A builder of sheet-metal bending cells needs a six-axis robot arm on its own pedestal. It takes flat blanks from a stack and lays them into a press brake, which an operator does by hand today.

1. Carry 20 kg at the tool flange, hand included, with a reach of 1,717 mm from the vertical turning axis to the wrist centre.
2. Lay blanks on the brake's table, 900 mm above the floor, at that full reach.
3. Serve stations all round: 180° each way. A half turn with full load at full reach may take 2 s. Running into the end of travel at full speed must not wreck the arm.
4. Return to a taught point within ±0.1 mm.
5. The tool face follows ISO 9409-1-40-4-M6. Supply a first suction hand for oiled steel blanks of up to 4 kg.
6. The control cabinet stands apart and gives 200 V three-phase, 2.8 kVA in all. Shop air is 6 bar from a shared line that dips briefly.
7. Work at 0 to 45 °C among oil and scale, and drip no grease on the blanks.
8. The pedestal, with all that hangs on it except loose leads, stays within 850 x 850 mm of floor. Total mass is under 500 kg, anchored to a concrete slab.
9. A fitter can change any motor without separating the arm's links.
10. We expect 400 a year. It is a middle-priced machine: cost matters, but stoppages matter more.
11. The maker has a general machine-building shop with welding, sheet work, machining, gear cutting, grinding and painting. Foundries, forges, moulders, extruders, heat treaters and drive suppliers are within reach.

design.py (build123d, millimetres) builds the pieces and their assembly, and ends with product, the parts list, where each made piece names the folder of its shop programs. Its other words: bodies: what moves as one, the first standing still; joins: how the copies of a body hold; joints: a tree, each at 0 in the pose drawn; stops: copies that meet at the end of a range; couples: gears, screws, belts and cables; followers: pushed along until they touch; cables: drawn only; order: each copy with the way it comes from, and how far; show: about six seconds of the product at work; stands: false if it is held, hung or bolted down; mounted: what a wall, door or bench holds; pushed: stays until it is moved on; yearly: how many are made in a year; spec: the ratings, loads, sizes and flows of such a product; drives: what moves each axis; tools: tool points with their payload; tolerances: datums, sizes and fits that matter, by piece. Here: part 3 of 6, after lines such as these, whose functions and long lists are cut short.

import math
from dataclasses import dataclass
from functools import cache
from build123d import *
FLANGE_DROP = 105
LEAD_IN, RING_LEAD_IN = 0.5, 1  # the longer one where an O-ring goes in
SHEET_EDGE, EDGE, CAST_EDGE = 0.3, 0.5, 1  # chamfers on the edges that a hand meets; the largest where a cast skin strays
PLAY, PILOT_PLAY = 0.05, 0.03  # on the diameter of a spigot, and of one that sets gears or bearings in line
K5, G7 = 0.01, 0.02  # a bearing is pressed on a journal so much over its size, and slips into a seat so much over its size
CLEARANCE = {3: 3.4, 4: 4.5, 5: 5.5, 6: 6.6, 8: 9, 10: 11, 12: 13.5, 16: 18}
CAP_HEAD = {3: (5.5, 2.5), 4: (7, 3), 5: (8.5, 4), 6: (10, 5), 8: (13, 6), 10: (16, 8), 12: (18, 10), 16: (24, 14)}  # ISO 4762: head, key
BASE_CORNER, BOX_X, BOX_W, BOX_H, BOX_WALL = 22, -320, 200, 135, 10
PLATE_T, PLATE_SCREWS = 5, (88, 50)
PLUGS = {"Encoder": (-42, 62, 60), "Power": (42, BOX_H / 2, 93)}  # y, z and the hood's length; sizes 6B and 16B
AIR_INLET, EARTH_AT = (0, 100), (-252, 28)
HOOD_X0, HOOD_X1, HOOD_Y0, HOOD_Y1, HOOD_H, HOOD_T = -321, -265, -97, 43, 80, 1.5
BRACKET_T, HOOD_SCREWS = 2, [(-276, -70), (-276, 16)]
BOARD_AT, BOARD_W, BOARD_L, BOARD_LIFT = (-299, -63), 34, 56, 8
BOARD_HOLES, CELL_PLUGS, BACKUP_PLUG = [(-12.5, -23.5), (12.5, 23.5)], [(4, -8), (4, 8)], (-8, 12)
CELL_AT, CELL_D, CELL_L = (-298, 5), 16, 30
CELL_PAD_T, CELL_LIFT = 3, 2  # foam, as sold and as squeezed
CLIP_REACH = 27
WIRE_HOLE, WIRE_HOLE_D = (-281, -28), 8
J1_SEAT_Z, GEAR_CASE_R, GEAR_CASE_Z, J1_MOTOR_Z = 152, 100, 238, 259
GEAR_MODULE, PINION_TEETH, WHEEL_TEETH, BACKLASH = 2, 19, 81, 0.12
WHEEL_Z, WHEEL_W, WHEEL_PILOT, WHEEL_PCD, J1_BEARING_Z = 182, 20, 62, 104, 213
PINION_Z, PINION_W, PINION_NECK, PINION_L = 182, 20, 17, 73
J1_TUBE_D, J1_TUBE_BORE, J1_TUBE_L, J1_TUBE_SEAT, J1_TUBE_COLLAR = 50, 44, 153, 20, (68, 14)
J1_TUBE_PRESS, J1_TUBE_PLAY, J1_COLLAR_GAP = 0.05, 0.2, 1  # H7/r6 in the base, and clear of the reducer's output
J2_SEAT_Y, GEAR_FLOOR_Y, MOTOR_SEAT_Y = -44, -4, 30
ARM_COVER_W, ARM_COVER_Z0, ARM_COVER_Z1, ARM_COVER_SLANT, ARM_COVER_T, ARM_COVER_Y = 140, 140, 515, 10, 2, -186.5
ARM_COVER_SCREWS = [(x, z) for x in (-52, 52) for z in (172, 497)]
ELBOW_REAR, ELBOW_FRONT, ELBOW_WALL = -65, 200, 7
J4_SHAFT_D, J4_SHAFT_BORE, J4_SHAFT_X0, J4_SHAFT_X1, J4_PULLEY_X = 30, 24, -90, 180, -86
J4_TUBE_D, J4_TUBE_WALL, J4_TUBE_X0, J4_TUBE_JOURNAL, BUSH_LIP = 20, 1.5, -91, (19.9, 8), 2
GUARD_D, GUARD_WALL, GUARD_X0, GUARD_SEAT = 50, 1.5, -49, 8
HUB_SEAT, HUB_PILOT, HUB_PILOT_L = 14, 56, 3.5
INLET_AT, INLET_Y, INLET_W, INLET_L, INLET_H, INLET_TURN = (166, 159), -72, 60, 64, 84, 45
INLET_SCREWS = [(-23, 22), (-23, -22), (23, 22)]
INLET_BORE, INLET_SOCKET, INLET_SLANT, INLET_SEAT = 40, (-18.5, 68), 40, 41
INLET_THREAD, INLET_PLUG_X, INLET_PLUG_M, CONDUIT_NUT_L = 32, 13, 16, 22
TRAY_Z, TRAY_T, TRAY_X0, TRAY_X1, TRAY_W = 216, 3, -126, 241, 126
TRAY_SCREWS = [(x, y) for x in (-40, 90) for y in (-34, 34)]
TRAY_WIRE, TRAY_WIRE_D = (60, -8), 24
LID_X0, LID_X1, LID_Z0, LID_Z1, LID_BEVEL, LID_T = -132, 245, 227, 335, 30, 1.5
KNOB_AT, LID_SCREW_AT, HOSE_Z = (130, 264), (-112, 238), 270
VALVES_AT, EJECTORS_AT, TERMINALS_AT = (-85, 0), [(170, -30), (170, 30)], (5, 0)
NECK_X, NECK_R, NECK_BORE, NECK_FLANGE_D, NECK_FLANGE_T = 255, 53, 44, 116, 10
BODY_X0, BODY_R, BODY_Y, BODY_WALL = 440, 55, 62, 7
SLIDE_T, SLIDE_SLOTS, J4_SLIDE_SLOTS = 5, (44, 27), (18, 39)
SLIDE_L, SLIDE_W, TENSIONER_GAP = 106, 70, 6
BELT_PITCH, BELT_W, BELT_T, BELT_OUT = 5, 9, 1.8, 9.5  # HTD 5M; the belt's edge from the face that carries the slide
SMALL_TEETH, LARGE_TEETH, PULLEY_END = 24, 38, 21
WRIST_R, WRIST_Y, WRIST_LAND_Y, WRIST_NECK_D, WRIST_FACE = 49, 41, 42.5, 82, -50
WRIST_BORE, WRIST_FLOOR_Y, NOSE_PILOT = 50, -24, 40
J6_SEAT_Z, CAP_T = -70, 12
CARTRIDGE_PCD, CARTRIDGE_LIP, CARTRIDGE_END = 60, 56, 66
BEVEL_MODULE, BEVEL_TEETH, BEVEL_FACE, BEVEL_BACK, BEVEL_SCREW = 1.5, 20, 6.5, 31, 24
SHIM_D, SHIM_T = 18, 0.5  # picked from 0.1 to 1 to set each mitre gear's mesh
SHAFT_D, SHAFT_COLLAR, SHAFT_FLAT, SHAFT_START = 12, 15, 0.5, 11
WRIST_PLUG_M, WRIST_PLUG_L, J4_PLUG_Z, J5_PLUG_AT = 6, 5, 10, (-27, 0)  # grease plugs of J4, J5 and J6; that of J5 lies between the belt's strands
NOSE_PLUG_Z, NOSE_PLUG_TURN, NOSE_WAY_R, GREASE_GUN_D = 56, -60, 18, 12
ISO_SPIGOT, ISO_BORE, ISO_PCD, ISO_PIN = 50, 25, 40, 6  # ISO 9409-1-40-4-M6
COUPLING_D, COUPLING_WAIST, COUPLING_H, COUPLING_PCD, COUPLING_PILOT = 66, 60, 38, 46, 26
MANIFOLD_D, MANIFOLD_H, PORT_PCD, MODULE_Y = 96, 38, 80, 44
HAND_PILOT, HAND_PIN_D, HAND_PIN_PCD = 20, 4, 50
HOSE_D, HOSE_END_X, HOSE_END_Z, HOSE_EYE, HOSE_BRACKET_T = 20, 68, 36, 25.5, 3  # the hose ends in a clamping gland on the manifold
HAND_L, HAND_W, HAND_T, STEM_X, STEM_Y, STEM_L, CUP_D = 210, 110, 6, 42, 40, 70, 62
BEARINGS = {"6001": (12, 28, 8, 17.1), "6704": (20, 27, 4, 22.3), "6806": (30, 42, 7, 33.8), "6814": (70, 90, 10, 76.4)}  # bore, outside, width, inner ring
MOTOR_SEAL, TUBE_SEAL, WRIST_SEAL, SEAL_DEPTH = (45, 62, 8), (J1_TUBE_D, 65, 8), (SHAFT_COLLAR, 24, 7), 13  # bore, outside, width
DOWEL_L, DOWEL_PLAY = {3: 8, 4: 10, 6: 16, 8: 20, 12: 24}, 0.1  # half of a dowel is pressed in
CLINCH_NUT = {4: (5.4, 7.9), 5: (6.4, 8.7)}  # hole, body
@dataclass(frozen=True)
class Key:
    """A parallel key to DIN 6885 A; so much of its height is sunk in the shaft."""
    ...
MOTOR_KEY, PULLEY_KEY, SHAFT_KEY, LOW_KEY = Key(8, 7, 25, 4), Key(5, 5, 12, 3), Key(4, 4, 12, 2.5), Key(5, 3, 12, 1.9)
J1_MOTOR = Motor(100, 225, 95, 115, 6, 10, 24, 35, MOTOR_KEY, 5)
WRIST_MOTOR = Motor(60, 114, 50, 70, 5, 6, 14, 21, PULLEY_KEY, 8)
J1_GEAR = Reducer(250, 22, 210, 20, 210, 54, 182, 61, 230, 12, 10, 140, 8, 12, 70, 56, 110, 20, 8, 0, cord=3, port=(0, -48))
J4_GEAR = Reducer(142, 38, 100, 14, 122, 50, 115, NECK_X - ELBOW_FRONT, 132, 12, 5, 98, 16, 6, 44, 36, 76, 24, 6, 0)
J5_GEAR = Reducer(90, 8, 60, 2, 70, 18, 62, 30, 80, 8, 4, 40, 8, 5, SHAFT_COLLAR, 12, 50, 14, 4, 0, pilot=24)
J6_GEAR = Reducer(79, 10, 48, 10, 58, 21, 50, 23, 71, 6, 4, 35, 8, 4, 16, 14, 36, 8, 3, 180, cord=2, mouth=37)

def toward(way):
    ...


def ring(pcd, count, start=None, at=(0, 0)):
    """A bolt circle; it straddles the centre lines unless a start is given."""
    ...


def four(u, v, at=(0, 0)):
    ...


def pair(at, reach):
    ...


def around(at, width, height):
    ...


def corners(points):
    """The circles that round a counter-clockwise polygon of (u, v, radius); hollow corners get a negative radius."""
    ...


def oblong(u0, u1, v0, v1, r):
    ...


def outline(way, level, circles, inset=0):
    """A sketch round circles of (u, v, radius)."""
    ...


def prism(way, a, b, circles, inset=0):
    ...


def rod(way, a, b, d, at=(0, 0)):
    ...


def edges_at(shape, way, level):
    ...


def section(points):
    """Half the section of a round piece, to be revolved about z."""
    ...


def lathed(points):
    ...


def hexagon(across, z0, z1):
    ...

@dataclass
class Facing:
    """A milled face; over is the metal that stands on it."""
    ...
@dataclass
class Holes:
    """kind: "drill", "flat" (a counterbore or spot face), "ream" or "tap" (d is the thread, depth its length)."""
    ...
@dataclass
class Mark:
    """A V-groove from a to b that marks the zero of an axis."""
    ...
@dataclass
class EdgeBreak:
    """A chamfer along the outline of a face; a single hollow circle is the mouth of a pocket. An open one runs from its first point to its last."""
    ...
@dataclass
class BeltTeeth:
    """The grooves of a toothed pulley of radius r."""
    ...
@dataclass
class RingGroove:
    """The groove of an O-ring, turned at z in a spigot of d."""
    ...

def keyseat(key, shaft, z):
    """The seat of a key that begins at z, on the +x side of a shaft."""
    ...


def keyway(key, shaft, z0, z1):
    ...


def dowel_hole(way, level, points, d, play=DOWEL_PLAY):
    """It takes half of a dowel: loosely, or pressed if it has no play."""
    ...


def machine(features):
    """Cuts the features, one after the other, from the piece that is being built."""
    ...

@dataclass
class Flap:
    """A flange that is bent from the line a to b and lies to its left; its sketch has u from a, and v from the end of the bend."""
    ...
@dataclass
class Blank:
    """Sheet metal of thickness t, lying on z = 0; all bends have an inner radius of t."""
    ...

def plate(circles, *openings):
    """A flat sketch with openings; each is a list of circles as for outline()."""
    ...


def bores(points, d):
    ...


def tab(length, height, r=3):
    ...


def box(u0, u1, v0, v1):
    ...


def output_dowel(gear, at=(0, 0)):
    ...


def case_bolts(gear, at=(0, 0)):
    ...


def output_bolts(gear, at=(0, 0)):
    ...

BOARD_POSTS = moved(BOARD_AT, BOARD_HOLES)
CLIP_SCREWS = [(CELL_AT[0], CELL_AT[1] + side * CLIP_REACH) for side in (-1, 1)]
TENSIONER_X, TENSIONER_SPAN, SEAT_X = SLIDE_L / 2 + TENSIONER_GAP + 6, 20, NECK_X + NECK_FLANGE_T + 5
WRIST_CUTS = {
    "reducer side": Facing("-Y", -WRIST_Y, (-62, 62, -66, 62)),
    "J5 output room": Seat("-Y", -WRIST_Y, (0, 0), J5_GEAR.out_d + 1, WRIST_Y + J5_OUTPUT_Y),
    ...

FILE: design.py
# ================================================================ J1 spur stage: case-hardened steel
def gear_sketch(teeth):
    """Involute teeth of 20 degrees; one tooth points along +x."""
    pitch, pressure = GEAR_MODULE * teeth / 2, math.radians(20)
    base, tip, root = pitch * math.cos(pressure), pitch + GEAR_MODULE, pitch - 1.25 * GEAR_MODULE
    involute = lambda r: math.tan(a := math.acos(min(base / r, 1))) - a
    half = lambda r: (math.pi * GEAR_MODULE / 2 - BACKLASH) / (2 * pitch) + involute(pitch) - involute(r)
    on = lambda r, a: Vector(r * math.cos(a), r * math.sin(a))
    start, step, edges = max(base, root + 0.6), math.tau / teeth, []
    foot = half(start) + 0.35 / root
    for a in (step * k for k in range(teeth)):
        flank = [(root, foot), *((r, half(r)) for r in (start + (tip - start) * k / 4 for k in range(5)))]
        edges += [Edge.make_spline([on(r, a - h) for r, h in flank]), Edge.make_three_point_arc(on(tip, a - half(tip)), on(tip, a), on(tip, a + half(tip))),
                  Edge.make_spline([on(r, a + h) for r, h in flank[::-1]]), Edge.make_three_point_arc(on(root, a + foot), on(root, a + step / 2), on(root, a + step - foot))]
    return Face(Wire(edges))


def tooth_gaps(teeth, width):
    return rod("Z", 0, width, GEAR_MODULE * (teeth + 4)) - Solid.extrude(gear_sketch(teeth), (0, 0, width))


WHEEL_R, WHEEL_SHOULDER = GEAR_MODULE * (WHEEL_TEETH + 2) / 2, J1_BEARING_Z - WHEEL_Z
WHEEL_JOURNAL = (BEARINGS["6814"][0] + K5) / 2
WHEEL = [(WHEEL_PILOT / 2, 0, 0.5), (WHEEL_R, 0), (WHEEL_R, WHEEL_W), (38, WHEEL_W), (38, WHEEL_SHOULDER), (WHEEL_JOURNAL, WHEEL_SHOULDER), (WHEEL_JOURNAL, WHEEL_SHOULDER + 10, 0.5),
         (28, WHEEL_SHOULDER + 10, 0.5), (28, 5), (WHEEL_PILOT / 2, 5)]
WHEEL_CUTS = {"screw holes": Holes("drill", "+Z", WHEEL_W, ring(WHEEL_PCD, 6), CLEARANCE[6], WHEEL_W + 1)}


def make_centre_gear():
    with BuildPart() as part:
        revolve(section(WHEEL), Axis.Z)
        machine(WHEEL_CUTS)
        add(tooth_gaps(WHEEL_TEETH, WHEEL_W), mode=Mode.SUBTRACT)
    return part.part


PINION_R, PINION_FLOOR, PINION_SEAT = GEAR_MODULE * (PINION_TEETH + 2) / 2, J1_MOTOR_Z - J1_MOTOR.reach - PINION_Z, 10
PINION = [(7, 0), (PINION_R, 0), (PINION_R, PINION_W + PINION_NECK), (MOTOR_SEAL[0] / 2, PINION_W + PINION_NECK, 1), (MOTOR_SEAL[0] / 2, PINION_L, 0.5), (J1_MOTOR.shaft / 2, PINION_L, 0.5),
          (J1_MOTOR.shaft / 2, PINION_FLOOR), (4.5, PINION_FLOOR), (4.5, PINION_SEAT), (7, PINION_SEAT)]
PINION_NECK_D, CHIP_ROOM_D, CHIP_ROOM_W = 32, 31.5, 4.15


def make_pinion():
    with BuildPart() as part:
        revolve(section(PINION), Axis.Z)
        add(rod("Z", PINION_W, PINION_W + PINION_NECK, 60) - rod("Z", 0, PINION_L, PINION_NECK_D), mode=Mode.SUBTRACT)  # run-out of the hob
        add(rod("Z", PINION_FLOOR, PINION_FLOOR + CHIP_ROOM_W, CHIP_ROOM_D), mode=Mode.SUBTRACT)
        add(keyway(J1_MOTOR.key, J1_MOTOR.shaft, PINION_FLOOR + 1, PINION_L), mode=Mode.SUBTRACT)
        add(tooth_gaps(PINION_TEETH, PINION_W), mode=Mode.SUBTRACT)
    return part.part


# ================================================================ turned pieces
def turned(profile, features={}):
    with BuildPart() as part:
        revolve(section(profile), Axis.Z)
        machine(features)
    return part.part


def tube(d, wall, length):
    with BuildPart() as part:
        with BuildSketch():
            Circle(d / 2)
            Circle(d / 2 - wall, mode=Mode.SUBTRACT)
        extrude(amount=length)
    return part.part


# The J1 tube closes the grease room round the harness: its collar is pressed into the base, it slips into the reducer's output on an O-ring, and it runs in a lip seal of the turret
J1_COLLAR_R, J1_TUBE_R = (J1_TUBE_COLLAR[0] + J1_TUBE_PRESS) / 2, (J1_GEAR.bore - J1_TUBE_PLAY) / 2
J1_TUBE = [(J1_TUBE_BORE / 2, -J1_TUBE_COLLAR[1], 0.5), (J1_COLLAR_R, -J1_TUBE_COLLAR[1], 0.5), (J1_COLLAR_R, -J1_COLLAR_GAP, 0.5), (J1_TUBE_R, -J1_COLLAR_GAP), (J1_TUBE_R, J1_TUBE_SEAT, 1),
           (J1_TUBE_D / 2, J1_TUBE_SEAT), (J1_TUBE_D / 2, J1_TUBE_L, 1), (J1_TUBE_BORE / 2, J1_TUBE_L, 0.5)]
J1_TUBE_RING = RingGroove(J1_GEAR.bore, 13, 2)


def make_j1_cable_tube():
    return turned(J1_TUBE, {"O-ring groove": J1_TUBE_RING})


# The hub centres the forearm on the J4 output, and carries the cable tube. It slips in and is bonded, as a press would bear on the crossed rollers
HUB_R, HUB_BORE = (J4_GEAR.bore - PILOT_PLAY) / 2, J4_TUBE_D + 0.1
HUB = [(HUB_BORE / 2, -HUB_SEAT, 1), (HUB_R, -HUB_SEAT, 1), (HUB_R, 0), ((HUB_PILOT - PILOT_PLAY) / 2, 0), ((HUB_PILOT - PILOT_PLAY) / 2, HUB_PILOT_L, 0.5), (HUB_BORE / 2, HUB_PILOT_L, 0.3)]


def make_j4_hub():
    return turned(HUB)


J4_SHAFT_L, J4_SHOULDER = J4_SHAFT_X1 - J4_SHAFT_X0, ELBOW_REAR + 7 - J4_SHAFT_X0
TUBE_SEAT_R, TUBE_SEAT_L = (BEARINGS["6704"][1] + G7) / 2, BEARINGS["6704"][2]  # a bearing in the shaft's mouth carries the rear end of the cable tube
J4_SHAFT = [(J4_SHAFT_BORE / 2, TUBE_SEAT_L), (TUBE_SEAT_R, TUBE_SEAT_L), (TUBE_SEAT_R, 0, 0.3),
            ((J4_SHAFT_D + K5) / 2, 0, 0.5), ((J4_SHAFT_D + K5) / 2, J4_SHOULDER), (16, J4_SHOULDER), (16, J4_SHAFT_L - 20), (J4_SHAFT_D / 2, J4_SHAFT_L - 20),
            (J4_SHAFT_D / 2, J4_SHAFT_L, 0.5), (J4_SHAFT_BORE / 2, J4_SHAFT_L)]
PULLEY_KEY_Z, PULLEY_SCREW_Z = 2, 8  # from a pulley's flange; the set screw bears on the key
J4_KEY_Z = (J4_PULLEY_X - J4_SHAFT_X0 + PULLEY_KEY_Z, J4_SHAFT_L - LOW_KEY.length - 2)
J4_SHAFT_CUTS = {f"{end} keyseat": keyseat(LOW_KEY, J4_SHAFT_D, z) for end, z in zip(("pulley", "reducer"), J4_KEY_Z)}


def make_j4_drive_shaft():
    return turned(J4_SHAFT, J4_SHAFT_CUTS)


J4_TUBE_L, GUARD_L = NECK_X + HUB_PILOT_L - J4_TUBE_X0, ELBOW_FRONT - J4_GEAR.back - GUARD_X0
J4_TUBE_BORE = J4_TUBE_D - 2 * J4_TUBE_WALL
J4_TUBE = [(J4_TUBE_BORE / 2, 0), (J4_TUBE_JOURNAL[0] / 2, 0), (J4_TUBE_JOURNAL[0] / 2, J4_TUBE_JOURNAL[1]), (J4_TUBE_D / 2, J4_TUBE_JOURNAL[1]), (J4_TUBE_D / 2, J4_TUBE_L), (J4_TUBE_BORE / 2, J4_TUBE_L)]


def make_j4_cable_tube():
    return turned(J4_TUBE)


def make_j4_shaft_guard():
    return tube(GUARD_D, GUARD_WALL, GUARD_L)  # it keeps the harness off the drive shaft


def pulley_r(teeth):
    return teeth * BELT_PITCH / math.tau - 0.57


@dataclass
class Pulley:
    """A keyed pulley, HTD 5M, with one flange at z = 0."""
    teeth: int
    bore: float
    key: Key
    width: float
    boss_d: float = 0
    boss: float = 0

    @property
    def length(self):
        return 2 + self.width + self.boss

    @property
    def profile(self):
        r, top, hole = pulley_r(self.teeth), 2 + self.width, (self.bore + 0.02) / 2
        end = [(self.boss_d / 2, top), (self.boss_d / 2, self.length)] if self.boss else []
        return [(hole, 0, 0.3), (r + 3, 0), (r + 3, 2), (r, 2), (r, top), *end, (hole, self.length, 0.3)]

    @property
    def cuts(self):
        r = pulley_r(self.teeth)
        return {"tooth grooves": BeltTeeth("+Z", 2 + self.width, self.teeth, r, self.width), "set screw thread": Holes("tap", "+X", r, [(0, PULLEY_SCREW_Z)], 4, r - self.bore / 2 + 2, over=0.5)}

    def build(self):
        with BuildPart() as part:
            revolve(section(self.profile), Axis.Z)
            add(keyway(self.key, self.bore, 0, self.length), mode=Mode.SUBTRACT)
            machine(self.cuts)
        return part.part


MOTOR_PULLEY = Pulley(SMALL_TEETH, WRIST_MOTOR.shaft, WRIST_MOTOR.key, 12)
WRIST_PULLEY = Pulley(SMALL_TEETH, SHAFT_D, SHAFT_KEY, 11, 19, 4)
J4_PULLEY = Pulley(LARGE_TEETH, J4_SHAFT_D, LOW_KEY, 11, 37, 8)


def make_motor_pulley():
    return MOTOR_PULLEY.build()


def make_wrist_pulley():
    return WRIST_PULLEY.build()


def make_j4_pulley():
    return J4_PULLEY.build()


# The cartridge carries the wrist's support bearing outside, and the J6 cross shaft with its lip seal inside; z is the distance from the wrist centre
# On both wrist shafts the bearing behind the gear lies against its shoulder, and the other has room to find its place.
SEAT_R, SUPPORT_JOURNAL, FLOAT = (BEARINGS["6001"][1] + G7) / 2, (BEARINGS["6814"][0] + K5) / 2, 0.5
GEAR_BEARING_Z, PULLEY_BEARING_Z = BEVEL_BACK + SHIM_T, CARTRIDGE_END - 8
THRUST_Z, WRIST_SEAL_Z = GEAR_BEARING_Z + 8, GEAR_BEARING_Z + 10 + WRIST_SEAL[2]

CARTRIDGE = [(SEAT_R, BEVEL_BACK, 0.3), ((WRIST_BORE - PILOT_PLAY) / 2, BEVEL_BACK, 0.5), ((WRIST_BORE - PILOT_PLAY) / 2, WRIST_LAND_Y), (SUPPORT_JOURNAL, WRIST_LAND_Y, 0.5), (SUPPORT_JOURNAL, WRIST_LAND_Y + 10), (37.5, WRIST_LAND_Y + 10),
             (37.5, CARTRIDGE_LIP, 0.5), (20, CARTRIDGE_LIP), (20, CARTRIDGE_END, 0.5), (SEAT_R, CARTRIDGE_END, 0.3), (SEAT_R, PULLEY_BEARING_Z - FLOAT), (10, PULLEY_BEARING_Z - FLOAT),
             (10, WRIST_SEAL_Z), (WRIST_SEAL[1] / 2, WRIST_SEAL_Z), (WRIST_SEAL[1] / 2, THRUST_Z, 0.5), (SEAT_R, THRUST_Z)]
CARTRIDGE_CUTS = {
    "O-ring groove": RingGroove(WRIST_BORE, 36, 2),
    "screw holes": Holes("drill", "+Z", CARTRIDGE_LIP, WRIST_CUTS["cartridge threads"].points, CLEARANCE[4], CARTRIDGE_LIP - WRIST_LAND_Y + 1),
}


def make_bearing_cartridge():
    return turned(CARTRIDGE, CARTRIDGE_CUTS)


CROSS_END, JOURNAL, COLLAR_R = BODY_Y + PULLEY_END, (SHAFT_D + K5) / 2, SHAFT_COLLAR / 2
BEVEL_KEY_Z, CROSS_KEY_Z = BEVEL_SCREW - SHAFT_KEY.length / 2 - 1, CROSS_END - PULLEY_KEY_Z - SHAFT_KEY.length
CROSS_SHAFT = [(0, SHAFT_START), (JOURNAL, SHAFT_START, 0.5), (JOURNAL, THRUST_Z), (COLLAR_R, THRUST_Z), (COLLAR_R, PULLEY_BEARING_Z, 0.5), (JOURNAL, PULLEY_BEARING_Z),
               (JOURNAL, CROSS_END, 0.5), (0, CROSS_END)]
CROSS_SHAFT_CUTS = {"gear keyseat": keyseat(SHAFT_KEY, SHAFT_D, BEVEL_KEY_Z), "pulley keyseat": keyseat(SHAFT_KEY, SHAFT_D, CROSS_KEY_Z)}


def make_cross_shaft():
    return turned(CROSS_SHAFT, CROSS_SHAFT_CUTS)


J6_BEARING_Z, J6_STUB_D, J6_STUB_Z, J6_SHAFT_END = 51, 10, 60, 75
J6_SHAFT = [(0, SHAFT_START), (JOURNAL, SHAFT_START, 0.5), (JOURNAL, THRUST_Z), (COLLAR_R, THRUST_Z), (COLLAR_R, J6_BEARING_Z), (JOURNAL, J6_BEARING_Z), (JOURNAL, J6_STUB_Z, 0.5),
            ((J6_STUB_D - K5) / 2, J6_STUB_Z), ((J6_STUB_D - K5) / 2, J6_SHAFT_END, 0.5), (0, J6_SHAFT_END)]
J6_SHAFT_CUTS = {
    "gear keyseat": keyseat(SHAFT_KEY, SHAFT_D, BEVEL_KEY_Z),
    "wave generator flat": Facing("+X", J6_STUB_D / 2 - SHAFT_FLAT, (-12, 12, J6_STUB_Z + 3, J6_SHAFT_END + 6), 2, cutter=10),
    "end screw thread": Holes("tap", "+Z", J6_SHAFT_END, [(0, 0)], 4, 11),
}


def make_j6_shaft():
    return turned(J6_SHAFT, J6_SHAFT_CUTS)


NOSE_FLOOR = -J6_SEAT_Z - J6_GEAR.back - 0.5
WRIST_NOSE = [(SEAT_R, BEVEL_BACK, 0.3), ((NOSE_PILOT - PILOT_PLAY) / 2, BEVEL_BACK, 0.5), ((NOSE_PILOT - PILOT_PLAY) / 2, -WRIST_FACE), (WRIST_NECK_D / 2, -WRIST_FACE, 0.5), (WRIST_NECK_D / 2, -J6_SEAT_Z, 0.5),
              (J6_GEAR.spigot / 2, -J6_SEAT_Z, RING_LEAD_IN), (J6_GEAR.spigot / 2, NOSE_FLOOR), (SEAT_R, NOSE_FLOOR, 0.3), (SEAT_R, J6_BEARING_Z - FLOAT), (12, J6_BEARING_Z - FLOAT), (12, THRUST_Z), (SEAT_R, THRUST_Z)]
WRIST_NOSE_CUTS = {
    "O-ring groove": RingGroove(NOSE_PILOT, 43, 2),
    "screw holes": Holes("drill", "+Z", -J6_SEAT_Z, case_bolts(J6_GEAR), CLEARANCE[4], WRIST_FACE - J6_SEAT_Z + 1),
    "grease way": Holes("drill", "+Z", NOSE_FLOOR, [(0, NOSE_WAY_R)], 4, NOSE_FLOOR - NOSE_PLUG_Z + 1),
}
NOSE_OUTLET = {
    "grease plug face": Holes("flat", "+Y", WRIST_NECK_D / 2, [(0, NOSE_PLUG_Z)], 10.5, 1.5, over=1),
    "grease plug thread": Holes("tap", "+Y", WRIST_NECK_D / 2 - 1.5, [(0, NOSE_PLUG_Z)], WRIST_PLUG_M, 8, through=WRIST_NECK_D / 2 - 1.5 - NOSE_WAY_R),
}


def make_wrist_nose():
    return turned(WRIST_NOSE, NOSE_OUTLET | WRIST_NOSE_CUTS)


CAP_Z = J6_GEAR.flange - J6_SEAT_Z
NOSE_CAP = [(J6_GEAR.body / 2 + 0.1, 0, 0.5), (WRIST_NECK_D / 2, 0, 0.5), (WRIST_NECK_D / 2, CAP_T, 1), (J6_GEAR.body / 2 + 0.1, CAP_T, 0.5)]
NOSE_CAP_CUTS = {
    "counterbores": Holes("flat", "+Z", CAP_T, case_bolts(J6_GEAR), 7.5, 5),
    "screw holes": Holes("drill", "+Z", CAP_T - 5, case_bolts(J6_GEAR), CLEARANCE[4], CAP_T - 4),
    "J6 zero mark": Mark("+Z", CAP_T, (0, -WRIST_NECK_D / 2 - 2), (0, -J6_GEAR.body / 2 + 2)),
}


def make_nose_cap():
    return turned(NOSE_CAP, NOSE_CAP_CUTS)


# Tool flange to ISO 9409-1-40-4-M6; z = 0 is its face
FLANGE_T = FLANGE_DROP + J6_SEAT_Z - J6_GEAR.front
TOOL_FLANGE = [(0, -FLANGE_T - 2), ((J6_GEAR.bore - PLAY) / 2, -FLANGE_T - 2, 0.5), ((J6_GEAR.bore - PLAY) / 2, -FLANGE_T), (28, -FLANGE_T, 0.5), (28, -7, 0.5), (ISO_SPIGOT / 2, -7), (ISO_SPIGOT / 2, 0, 0.5),
               (ISO_BORE / 2, 0, 0.3), (ISO_BORE / 2, -6), (0, -6)]
TOOL_FLANGE_CUTS = {
    "counterbores": Holes("flat", "+Z", 0, output_bolts(J6_GEAR), 7.5, 5),
    "screw holes": Holes("drill", "+Z", -5, output_bolts(J6_GEAR), CLEARANCE[4], FLANGE_T - 4),
    "tool threads": Holes("tap", "+Z", 0, ring(ISO_PCD, 4), 6, FLANGE_T + 2),
    "dowel hole": Holes("ream", "+Z", 0, [(ISO_PCD / 2, 0)], ISO_PIN, 6),
    "J6 dowel hole": Holes("ream", "+Z", 0, output_dowel(J6_GEAR), J6_GEAR.dowel, FLANGE_T + 1),
    "grease plug thread": Holes("tap", "+Z", -6, [(0, 0)], WRIST_PLUG_M, FLANGE_T - 2),
}


def make_tool_flange():
    return turned(TOOL_FLANGE, TOOL_FLANGE_CUTS)


COUPLING_SEAT, HAND_PIN = 12, ring(HAND_PIN_PCD, 1, 22.5)
COUPLING = [(0, 0), ((ISO_SPIGOT + PLAY) / 2, 0), ((ISO_SPIGOT + PLAY) / 2, -5, 0.5), (COUPLING_D / 2, -5, 1), (COUPLING_D / 2, 6, 1), (COUPLING_WAIST / 2, 6), (COUPLING_WAIST / 2, COUPLING_H, 0.5),
            ((COUPLING_PILOT - PLAY) / 2, COUPLING_H), ((COUPLING_PILOT - PLAY) / 2, COUPLING_H + 3, 0.5), (0, COUPLING_H + 3)]
COUPLING_CUTS = {
    "counterbores": Holes("flat", "+Z", COUPLING_H, ring(ISO_PCD, 4), 11, COUPLING_H - COUPLING_SEAT),
    "screw holes": Holes("drill", "+Z", COUPLING_SEAT, ring(ISO_PCD, 4), CLEARANCE[6], COUPLING_SEAT + 1),
    "manifold threads": Holes("tap", "+Z", COUPLING_H, ring(COUPLING_PCD, 4, 0), 6, 16),
    "way to the J6 grease plug": Holes("drill", "+Z", COUPLING_H + 3, [(0, 0)], GREASE_GUN_D, COUPLING_H + 4),
    "dowel hole": Holes("ream", "-Z", 0, [(ISO_PCD / 2, 0)], ISO_PIN + DOWEL_PLAY, 8),
    "manifold dowel hole": dowel_hole("+Z", COUPLING_H, HAND_PIN, HAND_PIN_D),
    "J6 zero mark": Mark("-Z", -5, (0, -COUPLING_D / 2 - 2), (0, -ISO_SPIGOT / 2 + 2)),
}


def make_tool_coupling():
    return turned(COUPLING, COUPLING_CUTS)


CUP_PORTS = ring(PORT_PCD, 2, 60) + ring(PORT_PCD, 2, 120)
MANIFOLD = [(0, 4), (COUPLING_PILOT / 2, 4), (COUPLING_PILOT / 2, 0, 0.5), (MANIFOLD_D / 2, 0, 1), (MANIFOLD_D / 2, MANIFOLD_H, 1),
            (HAND_PILOT / 2, MANIFOLD_H), (HAND_PILOT / 2, MANIFOLD_H + 3, 0.5), (0, MANIFOLD_H + 3)]
MANIFOLD_CUTS = {
    "screw holes": Holes("drill", "-Z", 0, ring(COUPLING_PCD, 4, 0), CLEARANCE[6], MANIFOLD_H + 1),
    "hose ports": Holes("tap", "-Z", 0, CUP_PORTS, 5, 7, through=21),
    "hose bracket thread": Holes("tap", "-Z", 0, [(PORT_PCD / 2, 0)], 5, 11),
    "cup ports": Holes("tap", "+Z", MANIFOLD_H, CUP_PORTS, 5, 7, through=20),
    "way to the J6 grease plug": Holes("drill", "+Z", MANIFOLD_H + 3, [(0, 0)], GREASE_GUN_D, MANIFOLD_H),
    "upper dowel hole": dowel_hole("-Z", 0, HAND_PIN, HAND_PIN_D, 0),
    "lower dowel hole": dowel_hole("+Z", MANIFOLD_H, HAND_PIN, HAND_PIN_D, 0),
    "module face": Facing("+Y", MODULE_Y, (-40, 40, -15, MANIFOLD_H + 15)),
    "module threads": Holes("tap", "+Y", MODULE_Y, [(u, MANIFOLD_H / 2) for u in (-11, 11)], 3, 8),
}


def make_hand_manifold():
    return turned(MANIFOLD, MANIFOLD_CUTS)


# ================================================================ milled pieces
TENSIONER_W, TENSIONER_L, TENSIONER_H = 12, 30, 8
TENSIONER_CUTS = {
    "screw holes": Holes("drill", "+Z", TENSIONER_H, [(0, side * TENSIONER_SPAN / 2) for side in (-1, 1)], CLEARANCE[4], TENSIONER_H + 1),
    "adjuster thread": Holes("tap", "+X", TENSIONER_W / 2, [(0, TENSIONER_H / 2)], 4, TENSIONER_W + 2),
}


def make_belt_tensioner():
    with BuildPart() as part:
        Box(TENSIONER_W, TENSIONER_L, TENSIONER_H, align=(Align.CENTER, Align.CENTER, Align.MIN))
        machine(TENSIONER_CUTS)
    return part.part


INLET_TILT = (0, 90 - INLET_SLANT, 0)  # turned so, the socket points up
SOCKET = (Rot(*INLET_TILT) * Pos(INLET_SOCKET[0], 0, INLET_SOCKET[1])).position
INLET_CUTS = {
    "wire room": Holes("flat", "-Z", 0, [(0, 0)], INLET_BORE, 58),
    "counterbores": Holes("flat", "+Z", INLET_H, INLET_SCREWS, 9.5, INLET_H - INLET_SEAT),
    "screw holes": Holes("drill", "-Z", 0, INLET_SCREWS, CLEARANCE[5], INLET_SEAT + 1),
    "plug thread": Holes("tap", "+Z", INLET_H, [(INLET_PLUG_X, 0)], INLET_PLUG_M, 14, through=28),  # a hook helps the leads round the corner through it
}
INLET_SLANT_CUTS = {
    "socket face": Facing("+Z", SOCKET.Z, (SOCKET.X - 40, SOCKET.X + 40, -56, 56), 22),
    "conduit thread": Holes("tap", "+Z", SOCKET.Z, [(SOCKET.X, 0)], INLET_THREAD, 13, through=36),
}


def inlet_outline():
    return oblong(-INLET_L / 2, INLET_L / 2, -INLET_W / 2, INLET_W / 2, 9)


def make_conduit_inlet():
    with BuildPart() as part:
        extrude(outline("Z", 0, inlet_outline()), INLET_H, (0, 0, 1))
        chamfer(edges_at(part.part, "Z", INLET_H), 2)
        machine(INLET_CUTS)
        for feature in INLET_SLANT_CUTS.values():
            add([Rot(*INLET_TILT).inverse() * s for s in feature.solids()], mode=Mode.SUBTRACT)
    return part.part


# ================================================================ sheet metal
def folded(blank, features={}):
    with BuildPart() as part:
        add(blank.solids())
        machine(features)
    return part.part


PLUG_AT = {name: (y, BOX_H / 2 - z) for name, (y, z, length) in PLUGS.items()}
PLUG_SCREWS = [p for name, (y, z, length) in PLUGS.items() for p in four(16, length / 2 + 5, PLUG_AT[name])]
UNION_AT, UNION_D, UNION_BACK = (AIR_INLET[0], BOX_H / 2 - AIR_INLET[1]), 12, 20
CONNECTOR_PLATE_CUTS = {"socket threads": Holes("tap", "+Z", PLATE_T, PLUG_SCREWS, 4, PLATE_T + 2)}


def connector_blank():
    sockets = [oblong(*around(PLUG_AT[name], 35, length - 8), 3) for name, (y, z, length) in PLUGS.items()]
    return Blank(PLATE_T, plate(oblong(-97, 97, -63, 63, 5), *sockets, *bores(four(*PLATE_SCREWS), CLEARANCE[5]), *bores([UNION_AT], UNION_D + 0.5)))


def make_connector_plate():
    return folded(connector_blank(), CONNECTOR_PLATE_CUTS)


BRACKET_X, BRACKET_H = HOOD_X1 - 1, HOOD_H - HOOD_T
BRACKET_CUTS = {"nut holes": Holes("drill", "+Z", BRACKET_H, HOOD_SCREWS, CLINCH_NUT[4][0], BRACKET_T + 1)}


def bracket_blank():
    t, y0, y1 = BRACKET_T, HOOD_Y0 + 4, HOOD_Y1 - 4
    high, long = BRACKET_H - 4 * t, y1 - y0
    lip = Flap((0, high), (long, high), 90, plate(tab(long, 14)))
    floor = plate(box(HOOD_X0 + 4, BRACKET_X - 2 * t, y0, y1), *bores(BOARD_POSTS, CLEARANCE[3]), *bores(CLIP_SCREWS, CLEARANCE[4]), *bores([WIRE_HOLE], WIRE_HOLE_D + 7))
    return Blank(t, floor, [Flap((BRACKET_X - 2 * t, y1), (BRACKET_X - 2 * t, y0), 90, plate(box(0, long, 0, high)), [lip])])


def make_battery_bracket():
    return folded(bracket_blank(), BRACKET_CUTS)


def hood_blank():
    t = HOOD_T
    x0, y0, y1, drop = HOOD_X0 + 2 * t, HOOD_Y0 + 2 * t, HOOD_Y1 - 2 * t, HOOD_H - 2 * t - 0.5
    lines = [((x0, y0 + 1), (x0, y1 - 1)), ((x0 + 1, y1), (HOOD_X1, y1)), ((HOOD_X1, y0), (x0 + 1, y0))]
    return Blank(t, plate(box(x0, HOOD_X1, y0, y1), *bores(HOOD_SCREWS, CLEARANCE[4])), [Flap(a, b, -90, plate(tab(math.dist(a, b), drop, 1))) for a, b in lines])


def make_battery_hood():
    return folded(hood_blank())


def clip_blank():
    t, wide, half, end, leg = 1, 16, CELL_D - 0.5, CELL_L / 2 - 0.4, CELL_D + CELL_LIFT - 3  # a stiff saddle that presses the cells into their pad
    foot = lambda: Flap((0, leg), (wide, leg), 90, plate(tab(wide, 14), *bores([(wide / 2, CLIP_REACH - half - 3 * t)], CLEARANCE[4])))
    lines = [((-wide / 2, half), (wide / 2, half)), ((wide / 2, -half), (-wide / 2, -half))]
    top = corners([(u * side, v * side, 0) for side in (1, -1) for u, v in ((end, -10), (end, 10), (wide / 2, 10), (wide / 2, half), (-wide / 2, half), (-wide / 2, 10))])
    tabs = [Flap((side * end, side * 10), (side * end, -side * 10), -90, plate(tab(20, 4, 1))) for side in (-1, 1)]
    return Blank(t, plate(top), [*tabs, *(Flap(a, b, -90, plate(box(0, wide, 0, leg)), [foot()]) for a, b in lines)])


def make_battery_clip():
    return folded(clip_blank())


ARM_COVER = corners([(side * ARM_COVER_W / 2, z, 4) for side, z in ((-1, ARM_COVER_Z0 + ARM_COVER_SLANT), (1, ARM_COVER_Z0 - ARM_COVER_SLANT), (1, ARM_COVER_Z1), (-1, ARM_COVER_Z1))])
ARM_COVER_EDGES = {"outer edge": EdgeBreak("+Z", ARM_COVER_T, ARM_COVER, SHEET_EDGE), "inner edge": EdgeBreak("-Z", 0, ARM_COVER, SHEET_EDGE)}


def arm_cover_blank():
    return Blank(ARM_COVER_T, plate(ARM_COVER, *bores(ARM_COVER_SCREWS, CLEARANCE[6])))


def make_arm_cover():
    return folded(arm_cover_blank(), ARM_COVER_EDGES)


SLIDE_CUTS = {"motor threads": Holes("tap", "+Z", SLIDE_T, ring(WRIST_MOTOR.pcd, 4), 5, SLIDE_T + 2)}


def slide_blank(length=SLIDE_L, width=SLIDE_W, slots=SLIDE_SLOTS):
    """The motor slides 2.5 each way to tension its belt."""
    openings = [[(u - 2.5, v, 2.25), (u + 2.5, v, 2.25)] for u, v in four(*slots)]
    return Blank(SLIDE_T, plate(oblong(-length / 2, length / 2, -width / 2, width / 2, 4), [(0, 0, WRIST_MOTOR.spigot / 2 + 0.25)], *openings))


def j4_slide_blank():
    return slide_blank(64, 94, J4_SLIDE_SLOTS)


def make_motor_slide():
    return folded(slide_blank(), SLIDE_CUTS)


def make_j4_motor_slide():
    return folded(j4_slide_blank(), SLIDE_CUTS)


VALVE_SCREWS, TERMINAL_SCREWS = pair(VALVES_AT, 42), pair(TERMINALS_AT, 42)
EJECTOR_SCREWS = [(x + side * 38, y) for x, y in EJECTORS_AT for side in (-1, 1)]
TRAY_CUTS = {
    "unit threads": Holes("tap", "+Z", TRAY_T, VALVE_SCREWS + TERMINAL_SCREWS + EJECTOR_SCREWS, 3, TRAY_T + 2),
    **{f"{way} nut holes": Holes("drill", way, sum(toward(way)) * TRAY_W / 2, [(x, z - TRAY_Z) for x, z in (KNOB_AT, LID_SCREW_AT)], CLINCH_NUT[5][0], TRAY_T + 1) for way in ("-Y", "+Y")},
}


def tray_blank():
    t = TRAY_T
    x1, y, long, knob = TRAY_X1 - 2 * t, TRAY_W / 2 - 2 * t, TRAY_X1 - 4 * t - TRAY_X0, KNOB_AT[0] - TRAY_X0
    wall = lambda u: plate(corners([(0, 0, 0), (long, 0, 0), (long, 24, 3), (u + 18, 24, 3), (u + 18, 56, 6), (u - 18, 56, 6), (u - 18, 24, 3), (0, 24, 3)]))
    front = plate(tab(2 * y - 2 * t, 78), *bores([(y - t, HOSE_Z - TRAY_Z - 2 * t)], 25.5))
    floor = plate(box(TRAY_X0, x1, -y, y), *bores(TRAY_SCREWS, CLEARANCE[6]), *bores([TRAY_WIRE], TRAY_WIRE_D))
    return Blank(t, floor, [Flap((x1, y - t), (x1, t - y), 90, front), Flap((TRAY_X0, y), (TRAY_X0 + long, y), 90, wall(knob)), Flap((TRAY_X0 + long, -y), (TRAY_X0, -y), 90, wall(long - knob))])


def make_valve_tray():
    return folded(tray_blank(), TRAY_CUTS)


LID_Y = TRAY_W / 2 + 0.05 + LID_T
LID_ROOF_X, LID_BEND_Z = (LID_X0 + 2 * LID_T, LID_X1 - LID_BEVEL - 1), LID_Z1 - 2 * LID_T
LID_DROP, LID_SLOT = LID_BEND_Z - LID_Z0, LID_BEND_Z - KNOB_AT[1]
LID_RIM = [(LID_X1, LID_BEVEL - 2, 3), (LID_X1, LID_DROP, 2), (KNOB_AT[0] + 9, LID_DROP, 2), (KNOB_AT[0] + 9, LID_SLOT - 9, 8.9),
           (KNOB_AT[0] - 9, LID_SLOT - 9, 8.9), (KNOB_AT[0] - 9, LID_DROP, 2), (LID_ROOF_X[0] + 1, LID_DROP, 1)]  # x, the depth under the bend, and the radius
LID_EDGE = corners([(x, -LID_T - v, r) for x, v, r in ((LID_ROOF_X[0] + 1, -3 * LID_T, 0), *LID_RIM[::-1], (LID_ROOF_X[1] + 2, 0, 0))])
LID_EDGES = {f"{way} edge of the side": EdgeBreak(way, sum(toward(way)) * LID_Y, LID_EDGE, SHEET_EDGE, closed=False) for way in ("-Y", "+Y")}
LID_BACK = [(side * (LID_Y - 2 * LID_T - 1), -LID_T - v, r) for side, v, r in ((-1, 0, 0), (-1, LID_DROP, 1), (1, LID_DROP, 1), (1, 0, 0))]
LID_EDGES["edge of the back"] = EdgeBreak("-X", LID_X0, corners(LID_BACK), SHEET_EDGE, closed=False)


def lid_blank():
    t, (x0, x1), y = LID_T, LID_ROOF_X, LID_Y - 2 * LID_T
    edge = [(x0 + 1, 0, 0), (x1 - 1, 0, 0), (x1 - 1, 1, 0), (x1 + 3, 1, 0), *LID_RIM]
    side = lambda along, order: plate(corners([(along(x), v, r) for x, v, r in edge][::order]), *bores([(along(LID_SCREW_AT[0]), LID_BEND_Z - LID_SCREW_AT[1])], CLEARANCE[5]))
    return Blank(t, plate(box(x0, x1, -y, y)), [Flap((x1, y - 1), (x1, 1 - y), -45, plate(tab(2 * y - 2, 40, 1))), Flap((x0, 1 - y), (x0, y - 1), -90, plate(tab(2 * y - 2, LID_DROP, 1))),
                                                Flap((x0 + 1, y), (x1 - 1, y), -90, side(lambda x: x - x0 - 1, 1)), Flap((x1 - 1, -y), (x0 + 1, -y), -90, side(lambda x: x1 - 1 - x, -1))])


def make_valve_lid():
    return folded(lid_blank(), LID_EDGES)


STEMS = four(STEM_X, STEM_Y)
HAND_CUTS = {"stem threads": Holes("tap", "+Z", HAND_T, STEMS, 10, HAND_T + 3), "dowel hole": dowel_hole("-Z", 0, HAND_PIN, HAND_PIN_D, 2 * DOWEL_PLAY)}


def hand_blank():
    spare = [[(side * 70, v, 5), (side * 92, v, 5)] for side in (-1, 1) for v in (-STEM_Y + 4, STEM_Y - 4)]  # slots that set the cups farther apart for long blanks
    return Blank(HAND_T, plate(oblong(-HAND_L / 2, HAND_L / 2, -HAND_W / 2, HAND_W / 2, 10), *bores(ring(COUPLING_PCD, 4, 0), CLEARANCE[6]), *bores(CUP_PORTS, 14), *bores([(0, 0)], HAND_PILOT + 0.3), *spare))


def make_hand_plate():
    return folded(hand_blank(), HAND_CUTS)


def hose_bracket_blank():
    """An eye for the gland that takes the pull of the tool hose; its forked foot hugs the coupling."""
    t, half, waist = HOSE_BRACKET_T, HOSE_EYE / 2 + 5, COUPLING_WAIST / 2 + 0.5
    foot = corners([(HOSE_END_X, -half, 0), (HOSE_END_X, half, 0), (waist - 4, half, 1), (waist, 5, 2), (waist, -5, 2), (waist - 4, -half, 1)])
    eye = plate(tab(2 * half, HOSE_END_Z - 2 * t + half, half - 1), *bores([(half, HOSE_END_Z - 2 * t)], HOSE_EYE))
    return Blank(t, plate(foot, *bores([(PORT_PCD / 2, 0)], CLEARANCE[5])), [Flap((HOSE_END_X, half), (HOSE_END_X, -half), 90, eye)])


def make_hose_bracket():
    return folded(hose_bracket_blank())


def make_battery_board():
    """Joins the two cells through diodes, so that one can be changed while the other keeps the encoders' counts."""
    return folded(Blank(1.6, plate(box(-BOARD_W / 2, BOARD_W / 2, -BOARD_L / 2, BOARD_L / 2), *bores(BOARD_HOLES, 3.2))))


# ================================================================ bought units
def shank(m, length):
    tip = 0.12 * m if m < 8 else 0.6
    return [(0, -length), (m / 2, -length, tip), (m / 2, 0)]


@cache
def make_screw(standard, m, length, washer=()):
    """A captive washer (d, thickness) is drawn in one with its screw, and lies on z = 0."""
    lift = washer[1] if washer else 0
    with BuildPart() as part:
        with Locations((0, 0, lift)):
            if standard == "ISO4017":
                add([lathed([*shank(m, length), (0, 0)]), hexagon({6: 10, 8: 13, 16: 24}[m], 0, {6: 4, 8: 5.3, 16: 10}[m])])
            else:
                d, key, high = (*CAP_HEAD[m], m) if standard == "ISO4762" else (1.9 * m if m < 6 else 10.5, {3: 2, 4: 2.5, 5: 3, 6: 4}[m], 0.55 * m)
                crown = [(d / 2, high, 0.1 * m)] if standard == "ISO4762" else [(d / 2, 0.2 * high), (0.42 * d, 0.62 * high), (0.25 * d, high)]
                add(lathed([*shank(m, length), (d / 2, 0), *crown, (0, high)]))
                add(hexagon(key, 0.45 * high, high), mode=Mode.SUBTRACT)
        if washer:
            add(rod("Z", 0, lift, washer[0]))
    return part.part


@cache
def make_set_screw(m, length):
    with BuildPart() as part:
        revolve(section([*shank(m, length), (0, 0)]), Axis.Z)
        add(hexagon(m / 2, -0.45 * m, 0), mode=Mode.SUBTRACT)
    return part.part


def make_nut(across, high, m):
    with BuildPart() as part:
        add(hexagon(across, 0, high) - rod("Z", 0, high, m))
    return part.part


def make_clinch_nut(m):
    hole, body = CLINCH_NUT[m]
    return turned([(m / 2, -0.9), (hole / 2, -0.9), (hole / 2, 0), (body / 2, 0), (body / 2, 2), (m / 2, 2)])


def make_sleeve(bore, d, length, edge=0.3):
    return turned([(bore / 2, 0), (d / 2, 0, edge), (d / 2, length, edge), (bore / 2, length)])


@cache
def make_inner_ring(size):
    bore, d, width, split = BEARINGS[size]
    return turned([(bore / 2, 0, 0.3), (split / 2, 0), (split / 2, width), (bore / 2, width, 0.3)])


@cache
def make_outer_ring(size):
    bore, d, width, split = BEARINGS[size]
    r, shield = split / 2 + 0.05, split / 2 + 0.3 * (d - split)
    return turned([(r, 0.5), (shield, 0.5), (shield, 0), (d / 2, 0, 0.3), (d / 2, width, 0.3), (shield, width), (shield, width - 0.5), (r, width - 0.5)])


def make_lip_seal(bore, d, width):
    """Its open side, at z = 0, faces the grease; lip and rubber case are as they are before fitting."""
    r, out, t, k = bore / 2 - 0.2, d / 2 + 0.1, (d - bore) / 8.5, width / 8
    return turned([(r, 2 * k), (r + t, 0.5 * k), (r + 1.25 * t, 6.5 * k), (out - t, 6.5 * k), (out - t, 0), (out, 0, 0.5), (out, width), (r + t / 2, width), (r + t / 2, 4 * k), (r, 3 * k)])


def make_o_ring(bore, cord):
    with BuildPart() as part:
        Torus((bore + cord) / 2, cord / 2)
    return part.part


def make_dowel(d, length=None):
    length = length or DOWEL_L[d]
    return turned([(0, 0), (d / 2, 0, 0.1 * d), (d / 2, length, 0.1 * d), (0, length)])


def make_key(key):
    with BuildPart() as part:
        extrude(outline("X", 0, [(0, z, key.w / 2) for z in (key.w / 2, key.length - key.w / 2)]), key.h, (1, 0, 0))
    return part.part


# AC servo motors: stator in its frame, rotor, brake and encoder; z = 0 is the flange's face, and the plugs point along +x
def plug_tip(motor, kind):
    """Where the power lead (on the brake's case) and the encoder lead end."""
    high = 0.22 * motor.side if motor.side > 60 else 4
    return (motor.side / 2 + high, 0, -0.7 * motor.length) if kind == "power" else (motor.side / 2 + 0.2 * high, 0, -0.9 * motor.length)


def motor_case(motor, z0, z1):
    half = motor.side / 2
    grooves = [rod("Z", z0, z1, CAP_HEAD[motor.screw][0] + 5, p) for p in ring(motor.pcd, 4)] + [rod("Z", z0, z1, 0.2 * motor.side, p) for p in four(half - 1, half - 1)]
    return prism("Z", z0, z1, oblong(-half, half, -half, half, 0.12 * motor.side)).cut(*grooves)


@cache
def make_stator(motor):
    half, end = motor.side / 2, -0.6 * motor.length
    with BuildPart() as part:
        extrude(outline("Z", 0, oblong(-half, half, -half, half, 0.08 * motor.side)), motor.flange, (0, 0, -1))
        add([rod("Z", 0, 3, motor.spigot - 0.02), motor_case(motor, end, -motor.flange)])
        add([rod("Z", end, 3, motor.shaft + 0.1), rod("Z", end + 8, -motor.flange - 2, 0.58 * motor.side + 0.6)], mode=Mode.SUBTRACT)
        add(Holes("flat", "+Z", 0, ring(motor.pcd, 4), CLEARANCE[motor.screw], motor.flange).solids(), mode=Mode.SUBTRACT)
    return part.part


@cache
def make_brake(motor):
    z0, z1, (tip, _, middle) = -0.8 * motor.length, -0.6 * motor.length, plug_tip(motor, "power")
    with BuildPart() as part:
        add([motor_case(motor, z0, z1), rod("X", 0.4 * motor.side, tip, 0.24 * motor.side, (0, middle))])
        add([rod("Z", z0, z1, motor.shaft + 1), rod("Z", middle - 2.3, middle + 2.3, 0.62 * motor.side + 1)], mode=Mode.SUBTRACT)
    return part.part


@cache
def make_encoder(motor):
    r, z0, z1, (tip, _, middle) = 0.38 * motor.side, -motor.length, -0.8 * motor.length, plug_tip(motor, "encoder")
    with BuildPart() as part:
        revolve(section([(0, z0), (r, z0, 3), (r, z1), (r - 3, z1), (r - 3, z0 + 3), (0, z0 + 3)]), Axis.Z)
        add(rod("X", r - 2, tip, 0.18 * motor.side, (0, middle)))
    return part.part


DRAW_THREAD, DRAW_SEAT = 19, 16  # an M8 screw draws each input gear against the end of its motor's shaft


@cache
def make_rotor(motor):
    r, drum, disc, code = motor.shaft / 2, 0.29 * motor.side, 0.31 * motor.side, 0.26 * motor.side
    a, b, c, d = -motor.flange - 2.05, -0.6 * motor.length + 8.05, -0.7 * motor.length, -0.87 * motor.length
    with BuildPart() as part:
        revolve(section([(0, d - 1), (code, d - 1), (code, d), (r, d), (r, c - 2), (disc, c - 2), (disc, c + 2), (r, c + 2), (r, b), (drum, b), (drum, a), (r, a), (r, motor.reach, 0.5), (0, motor.reach)]), Axis.Z)
        machine({"keyseat": keyseat(motor.key, motor.shaft, motor.key_z)})
        if motor is not WRIST_MOTOR:
            add(rod("Z", motor.reach - DRAW_THREAD, motor.reach, 8), mode=Mode.SUBTRACT)
    return part.part


def output_thread(gear):
    return 2 * gear.out_screw + 2


def reducer_inside(gear, gap):
    """The output's outline in its case, with the race of the main bearing."""
    out, rear, floor = gear.out_d / 2 + gap, min(gear.out_d, gear.spigot - 8) / 2 + gap - 1, 3.05 - gear.back - gap
    step, race0, race1 = gear.flange / 2 - gap, gear.body_end - 7 - gap, gear.body_end - 3 + gap
    return [(rear, floor), (rear, step), (out, step), (out, race0), (out + 2, race0), (out + 2, race1), (out, race1)]


def case_groove(gear):
    return RingGroove(gear.spigot, -2 * gear.cord - 2, gear.cord)


J4_PLUGS = {way: Holes("flat", way, sum(toward(way)) * (J4_GEAR.d / 2 - 1), [(0, J4_PLUG_Z)], WRIST_PLUG_M, 26) for way in ("+Y", "-Y")}
J5_PLUG = Holes("flat", "-Z", -J5_GEAR.back - 3, [J5_PLUG_AT], WRIST_PLUG_M, 9)


@cache
def make_reducer_case(gear):
    hub, spigot, out, body = gear.mouth / 2 or gear.hub / 2 + 0.05, (gear.spigot - (PLAY if gear.spigot > J4_GEAR.spigot else PILOT_PLAY)) / 2, gear.out_d / 2 + 0.05, (gear.body - PLAY) / 2
    outside = [(hub, -gear.back), (spigot, -gear.back, 0.5), (spigot, 0), (gear.d / 2, 0, 0.5), (gear.d / 2, gear.flange, 0.5), (body, gear.flange), (body, gear.body_end, 0.5)]
    with BuildPart() as part:
        revolve(section([*outside, (out, gear.body_end), *reducer_inside(gear, 0.05)[::-1], (hub, 3 - gear.back)]), Axis.Z)
        machine({"screw holes": Holes("flat", "+Z", gear.flange, case_bolts(gear), CLEARANCE[gear.screw], gear.flange)})
        if gear.cord:
            machine({"O-ring groove": case_groove(gear)})
        if gear is J4_GEAR:
            add(rod("Z", -gear.back - GUARD_SEAT, -gear.back, GUARD_D - 2 * GUARD_WALL - 0.1) - rod("Z", -gear.back - GUARD_SEAT, 0, 2 * hub))  # collar round the input
            machine(J4_PLUGS | {f"{way} face": Holes("flat", way, f.level + sum(toward(way)) * 2, f.points, 11, 2) for way, f in J4_PLUGS.items()})
        if gear is J5_GEAR:
            add(rod("Z", J5_PLUG.level, 0, 10, J5_PLUG_AT))
            machine({"grease inlet": J5_PLUG})
    return part.part


@cache
def make_reducer_output(gear):
    cam, end = gear.cam_d / 2 + 0.05, gear.front + 4 * bool(gear.pilot)
    cuts = {"threads": Holes("flat", "+Z", gear.front, output_bolts(gear), gear.out_screw, output_thread(gear)),
            "dowel hole": Holes("flat", "+Z", gear.front, output_dowel(gear), gear.dowel + 2 * DOWEL_PLAY, DOWEL_L[gear.dowel] / 2 + 2)}  # the spigot centres, and the dowel only clocks
    if gear.port:
        cuts["grease port"] = Holes("flat", "+Z", gear.front, [gear.port], 6, gear.front + (gear.back if gear.mouth else -gear.cam_end))
    inside = [(r - PLAY / 2, z) for r, z in reducer_inside(gear, 0)]
    pilot = [((gear.pilot - PLAY) / 2, gear.front), ((gear.pilot - PLAY) / 2, end, 0.5)] * bool(gear.pilot)
    centre = (gear.bore / 2, end, 0.5) if gear.bore else (0, end)
    return turned([(cam, 3.05 - gear.back), *inside, ((gear.out_d - PLAY) / 2, gear.front, 0.5), *pilot, centre, (gear.bore / 2, gear.cam_end + 0.05), (cam, gear.cam_end + 0.05)], cuts)


def cam_profile(gear, bore):
    return [(gear.hub / 2, 3.05 - gear.back), (gear.cam_d / 2, 3.05 - gear.back), (gear.cam_d / 2, gear.cam_end), (bore / 2, gear.cam_end)]


J1_INPUT_Z, J1_INPUT_T = J1_SEAT_Z - WHEEL_Z, 9.5


def make_j1_input():
    pilot, top = (WHEEL_PILOT - PLAY) / 2, J1_INPUT_Z
    return turned([(28, top - 4), (pilot, top - 4, 0.5), (pilot, top), (59, top), (59, top + J1_INPUT_T), (J1_GEAR.hub / 2, top + J1_INPUT_T), *cam_profile(J1_GEAR, 56)],
                  {"threads": Holes("flat", "-Z", top, ring(WHEEL_PCD, 6), 6, J1_INPUT_T)})

def make_keyed_input(gear, motor, seat_y):
    """The input gear of a cycloidal reducer, bored and keyed for its motor, and counterbored for the screw that draws it on.
    Its pinion is slimmer than its hub, so that it goes in and out through the lip seal with the motor."""
    face, bore = seat_y - MOTOR_SEAT_Y, motor.shaft / 2 + 0.01
    floor, tip, end = face + motor.reach, gear.cam_d / 2 - 0.5, gear.cam_end - 1
    with BuildPart() as part:
        revolve(section([(7, floor + DRAW_SEAT), (4.5, floor + DRAW_SEAT), (4.5, floor), (bore, floor), (bore, face + 4, 0.5), (gear.hub / 2, face + 4, 0.5),
                         (gear.hub / 2, floor + 5, 2), (tip, floor + 5), (tip, end, 1), (7, end)]), Axis.Z)
        add(keyway(motor.key, motor.shaft, face, floor), mode=Mode.SUBTRACT)
    return part.part


J4_SOCKET_Z = J4_SHAFT_X1 - ELBOW_FRONT
J4_SET_Z = J4_SOCKET_Z - 2 - LOW_KEY.length / 2


def make_j4_wave_generator():
    r, end = J4_SHAFT_D / 2 + 0.01, J4_SOCKET_Z - 16
    with BuildPart() as part:
        revolve(section([(J4_SHAFT_BORE / 2, J4_SOCKET_Z), (r, J4_SOCKET_Z), (r, end, 0.5), (J4_GEAR.hub / 2, end, 0.5), *cam_profile(J4_GEAR, J4_SHAFT_BORE)]), Axis.Z)
        add(keyway(LOW_KEY, J4_SHAFT_D, end, J4_SOCKET_Z), mode=Mode.SUBTRACT)
        machine({"set screw thread": Holes("flat", "+X", J4_GEAR.hub / 2, [(0, J4_SET_Z)], 4, 10)})
    return part.part


def make_j5_wave_generator():
    shoulder = WRIST_PULLEY.length - PULLEY_END
    return turned([(0, -PULLEY_END), (SHAFT_D / 2, -PULLEY_END, 0.5), (SHAFT_D / 2, shoulder), (J5_GEAR.hub / 2, shoulder), *cam_profile(J5_GEAR, 0)],
                  {"keyseat": keyseat(SHAFT_KEY, SHAFT_D, PULLEY_KEY_Z - PULLEY_END)})
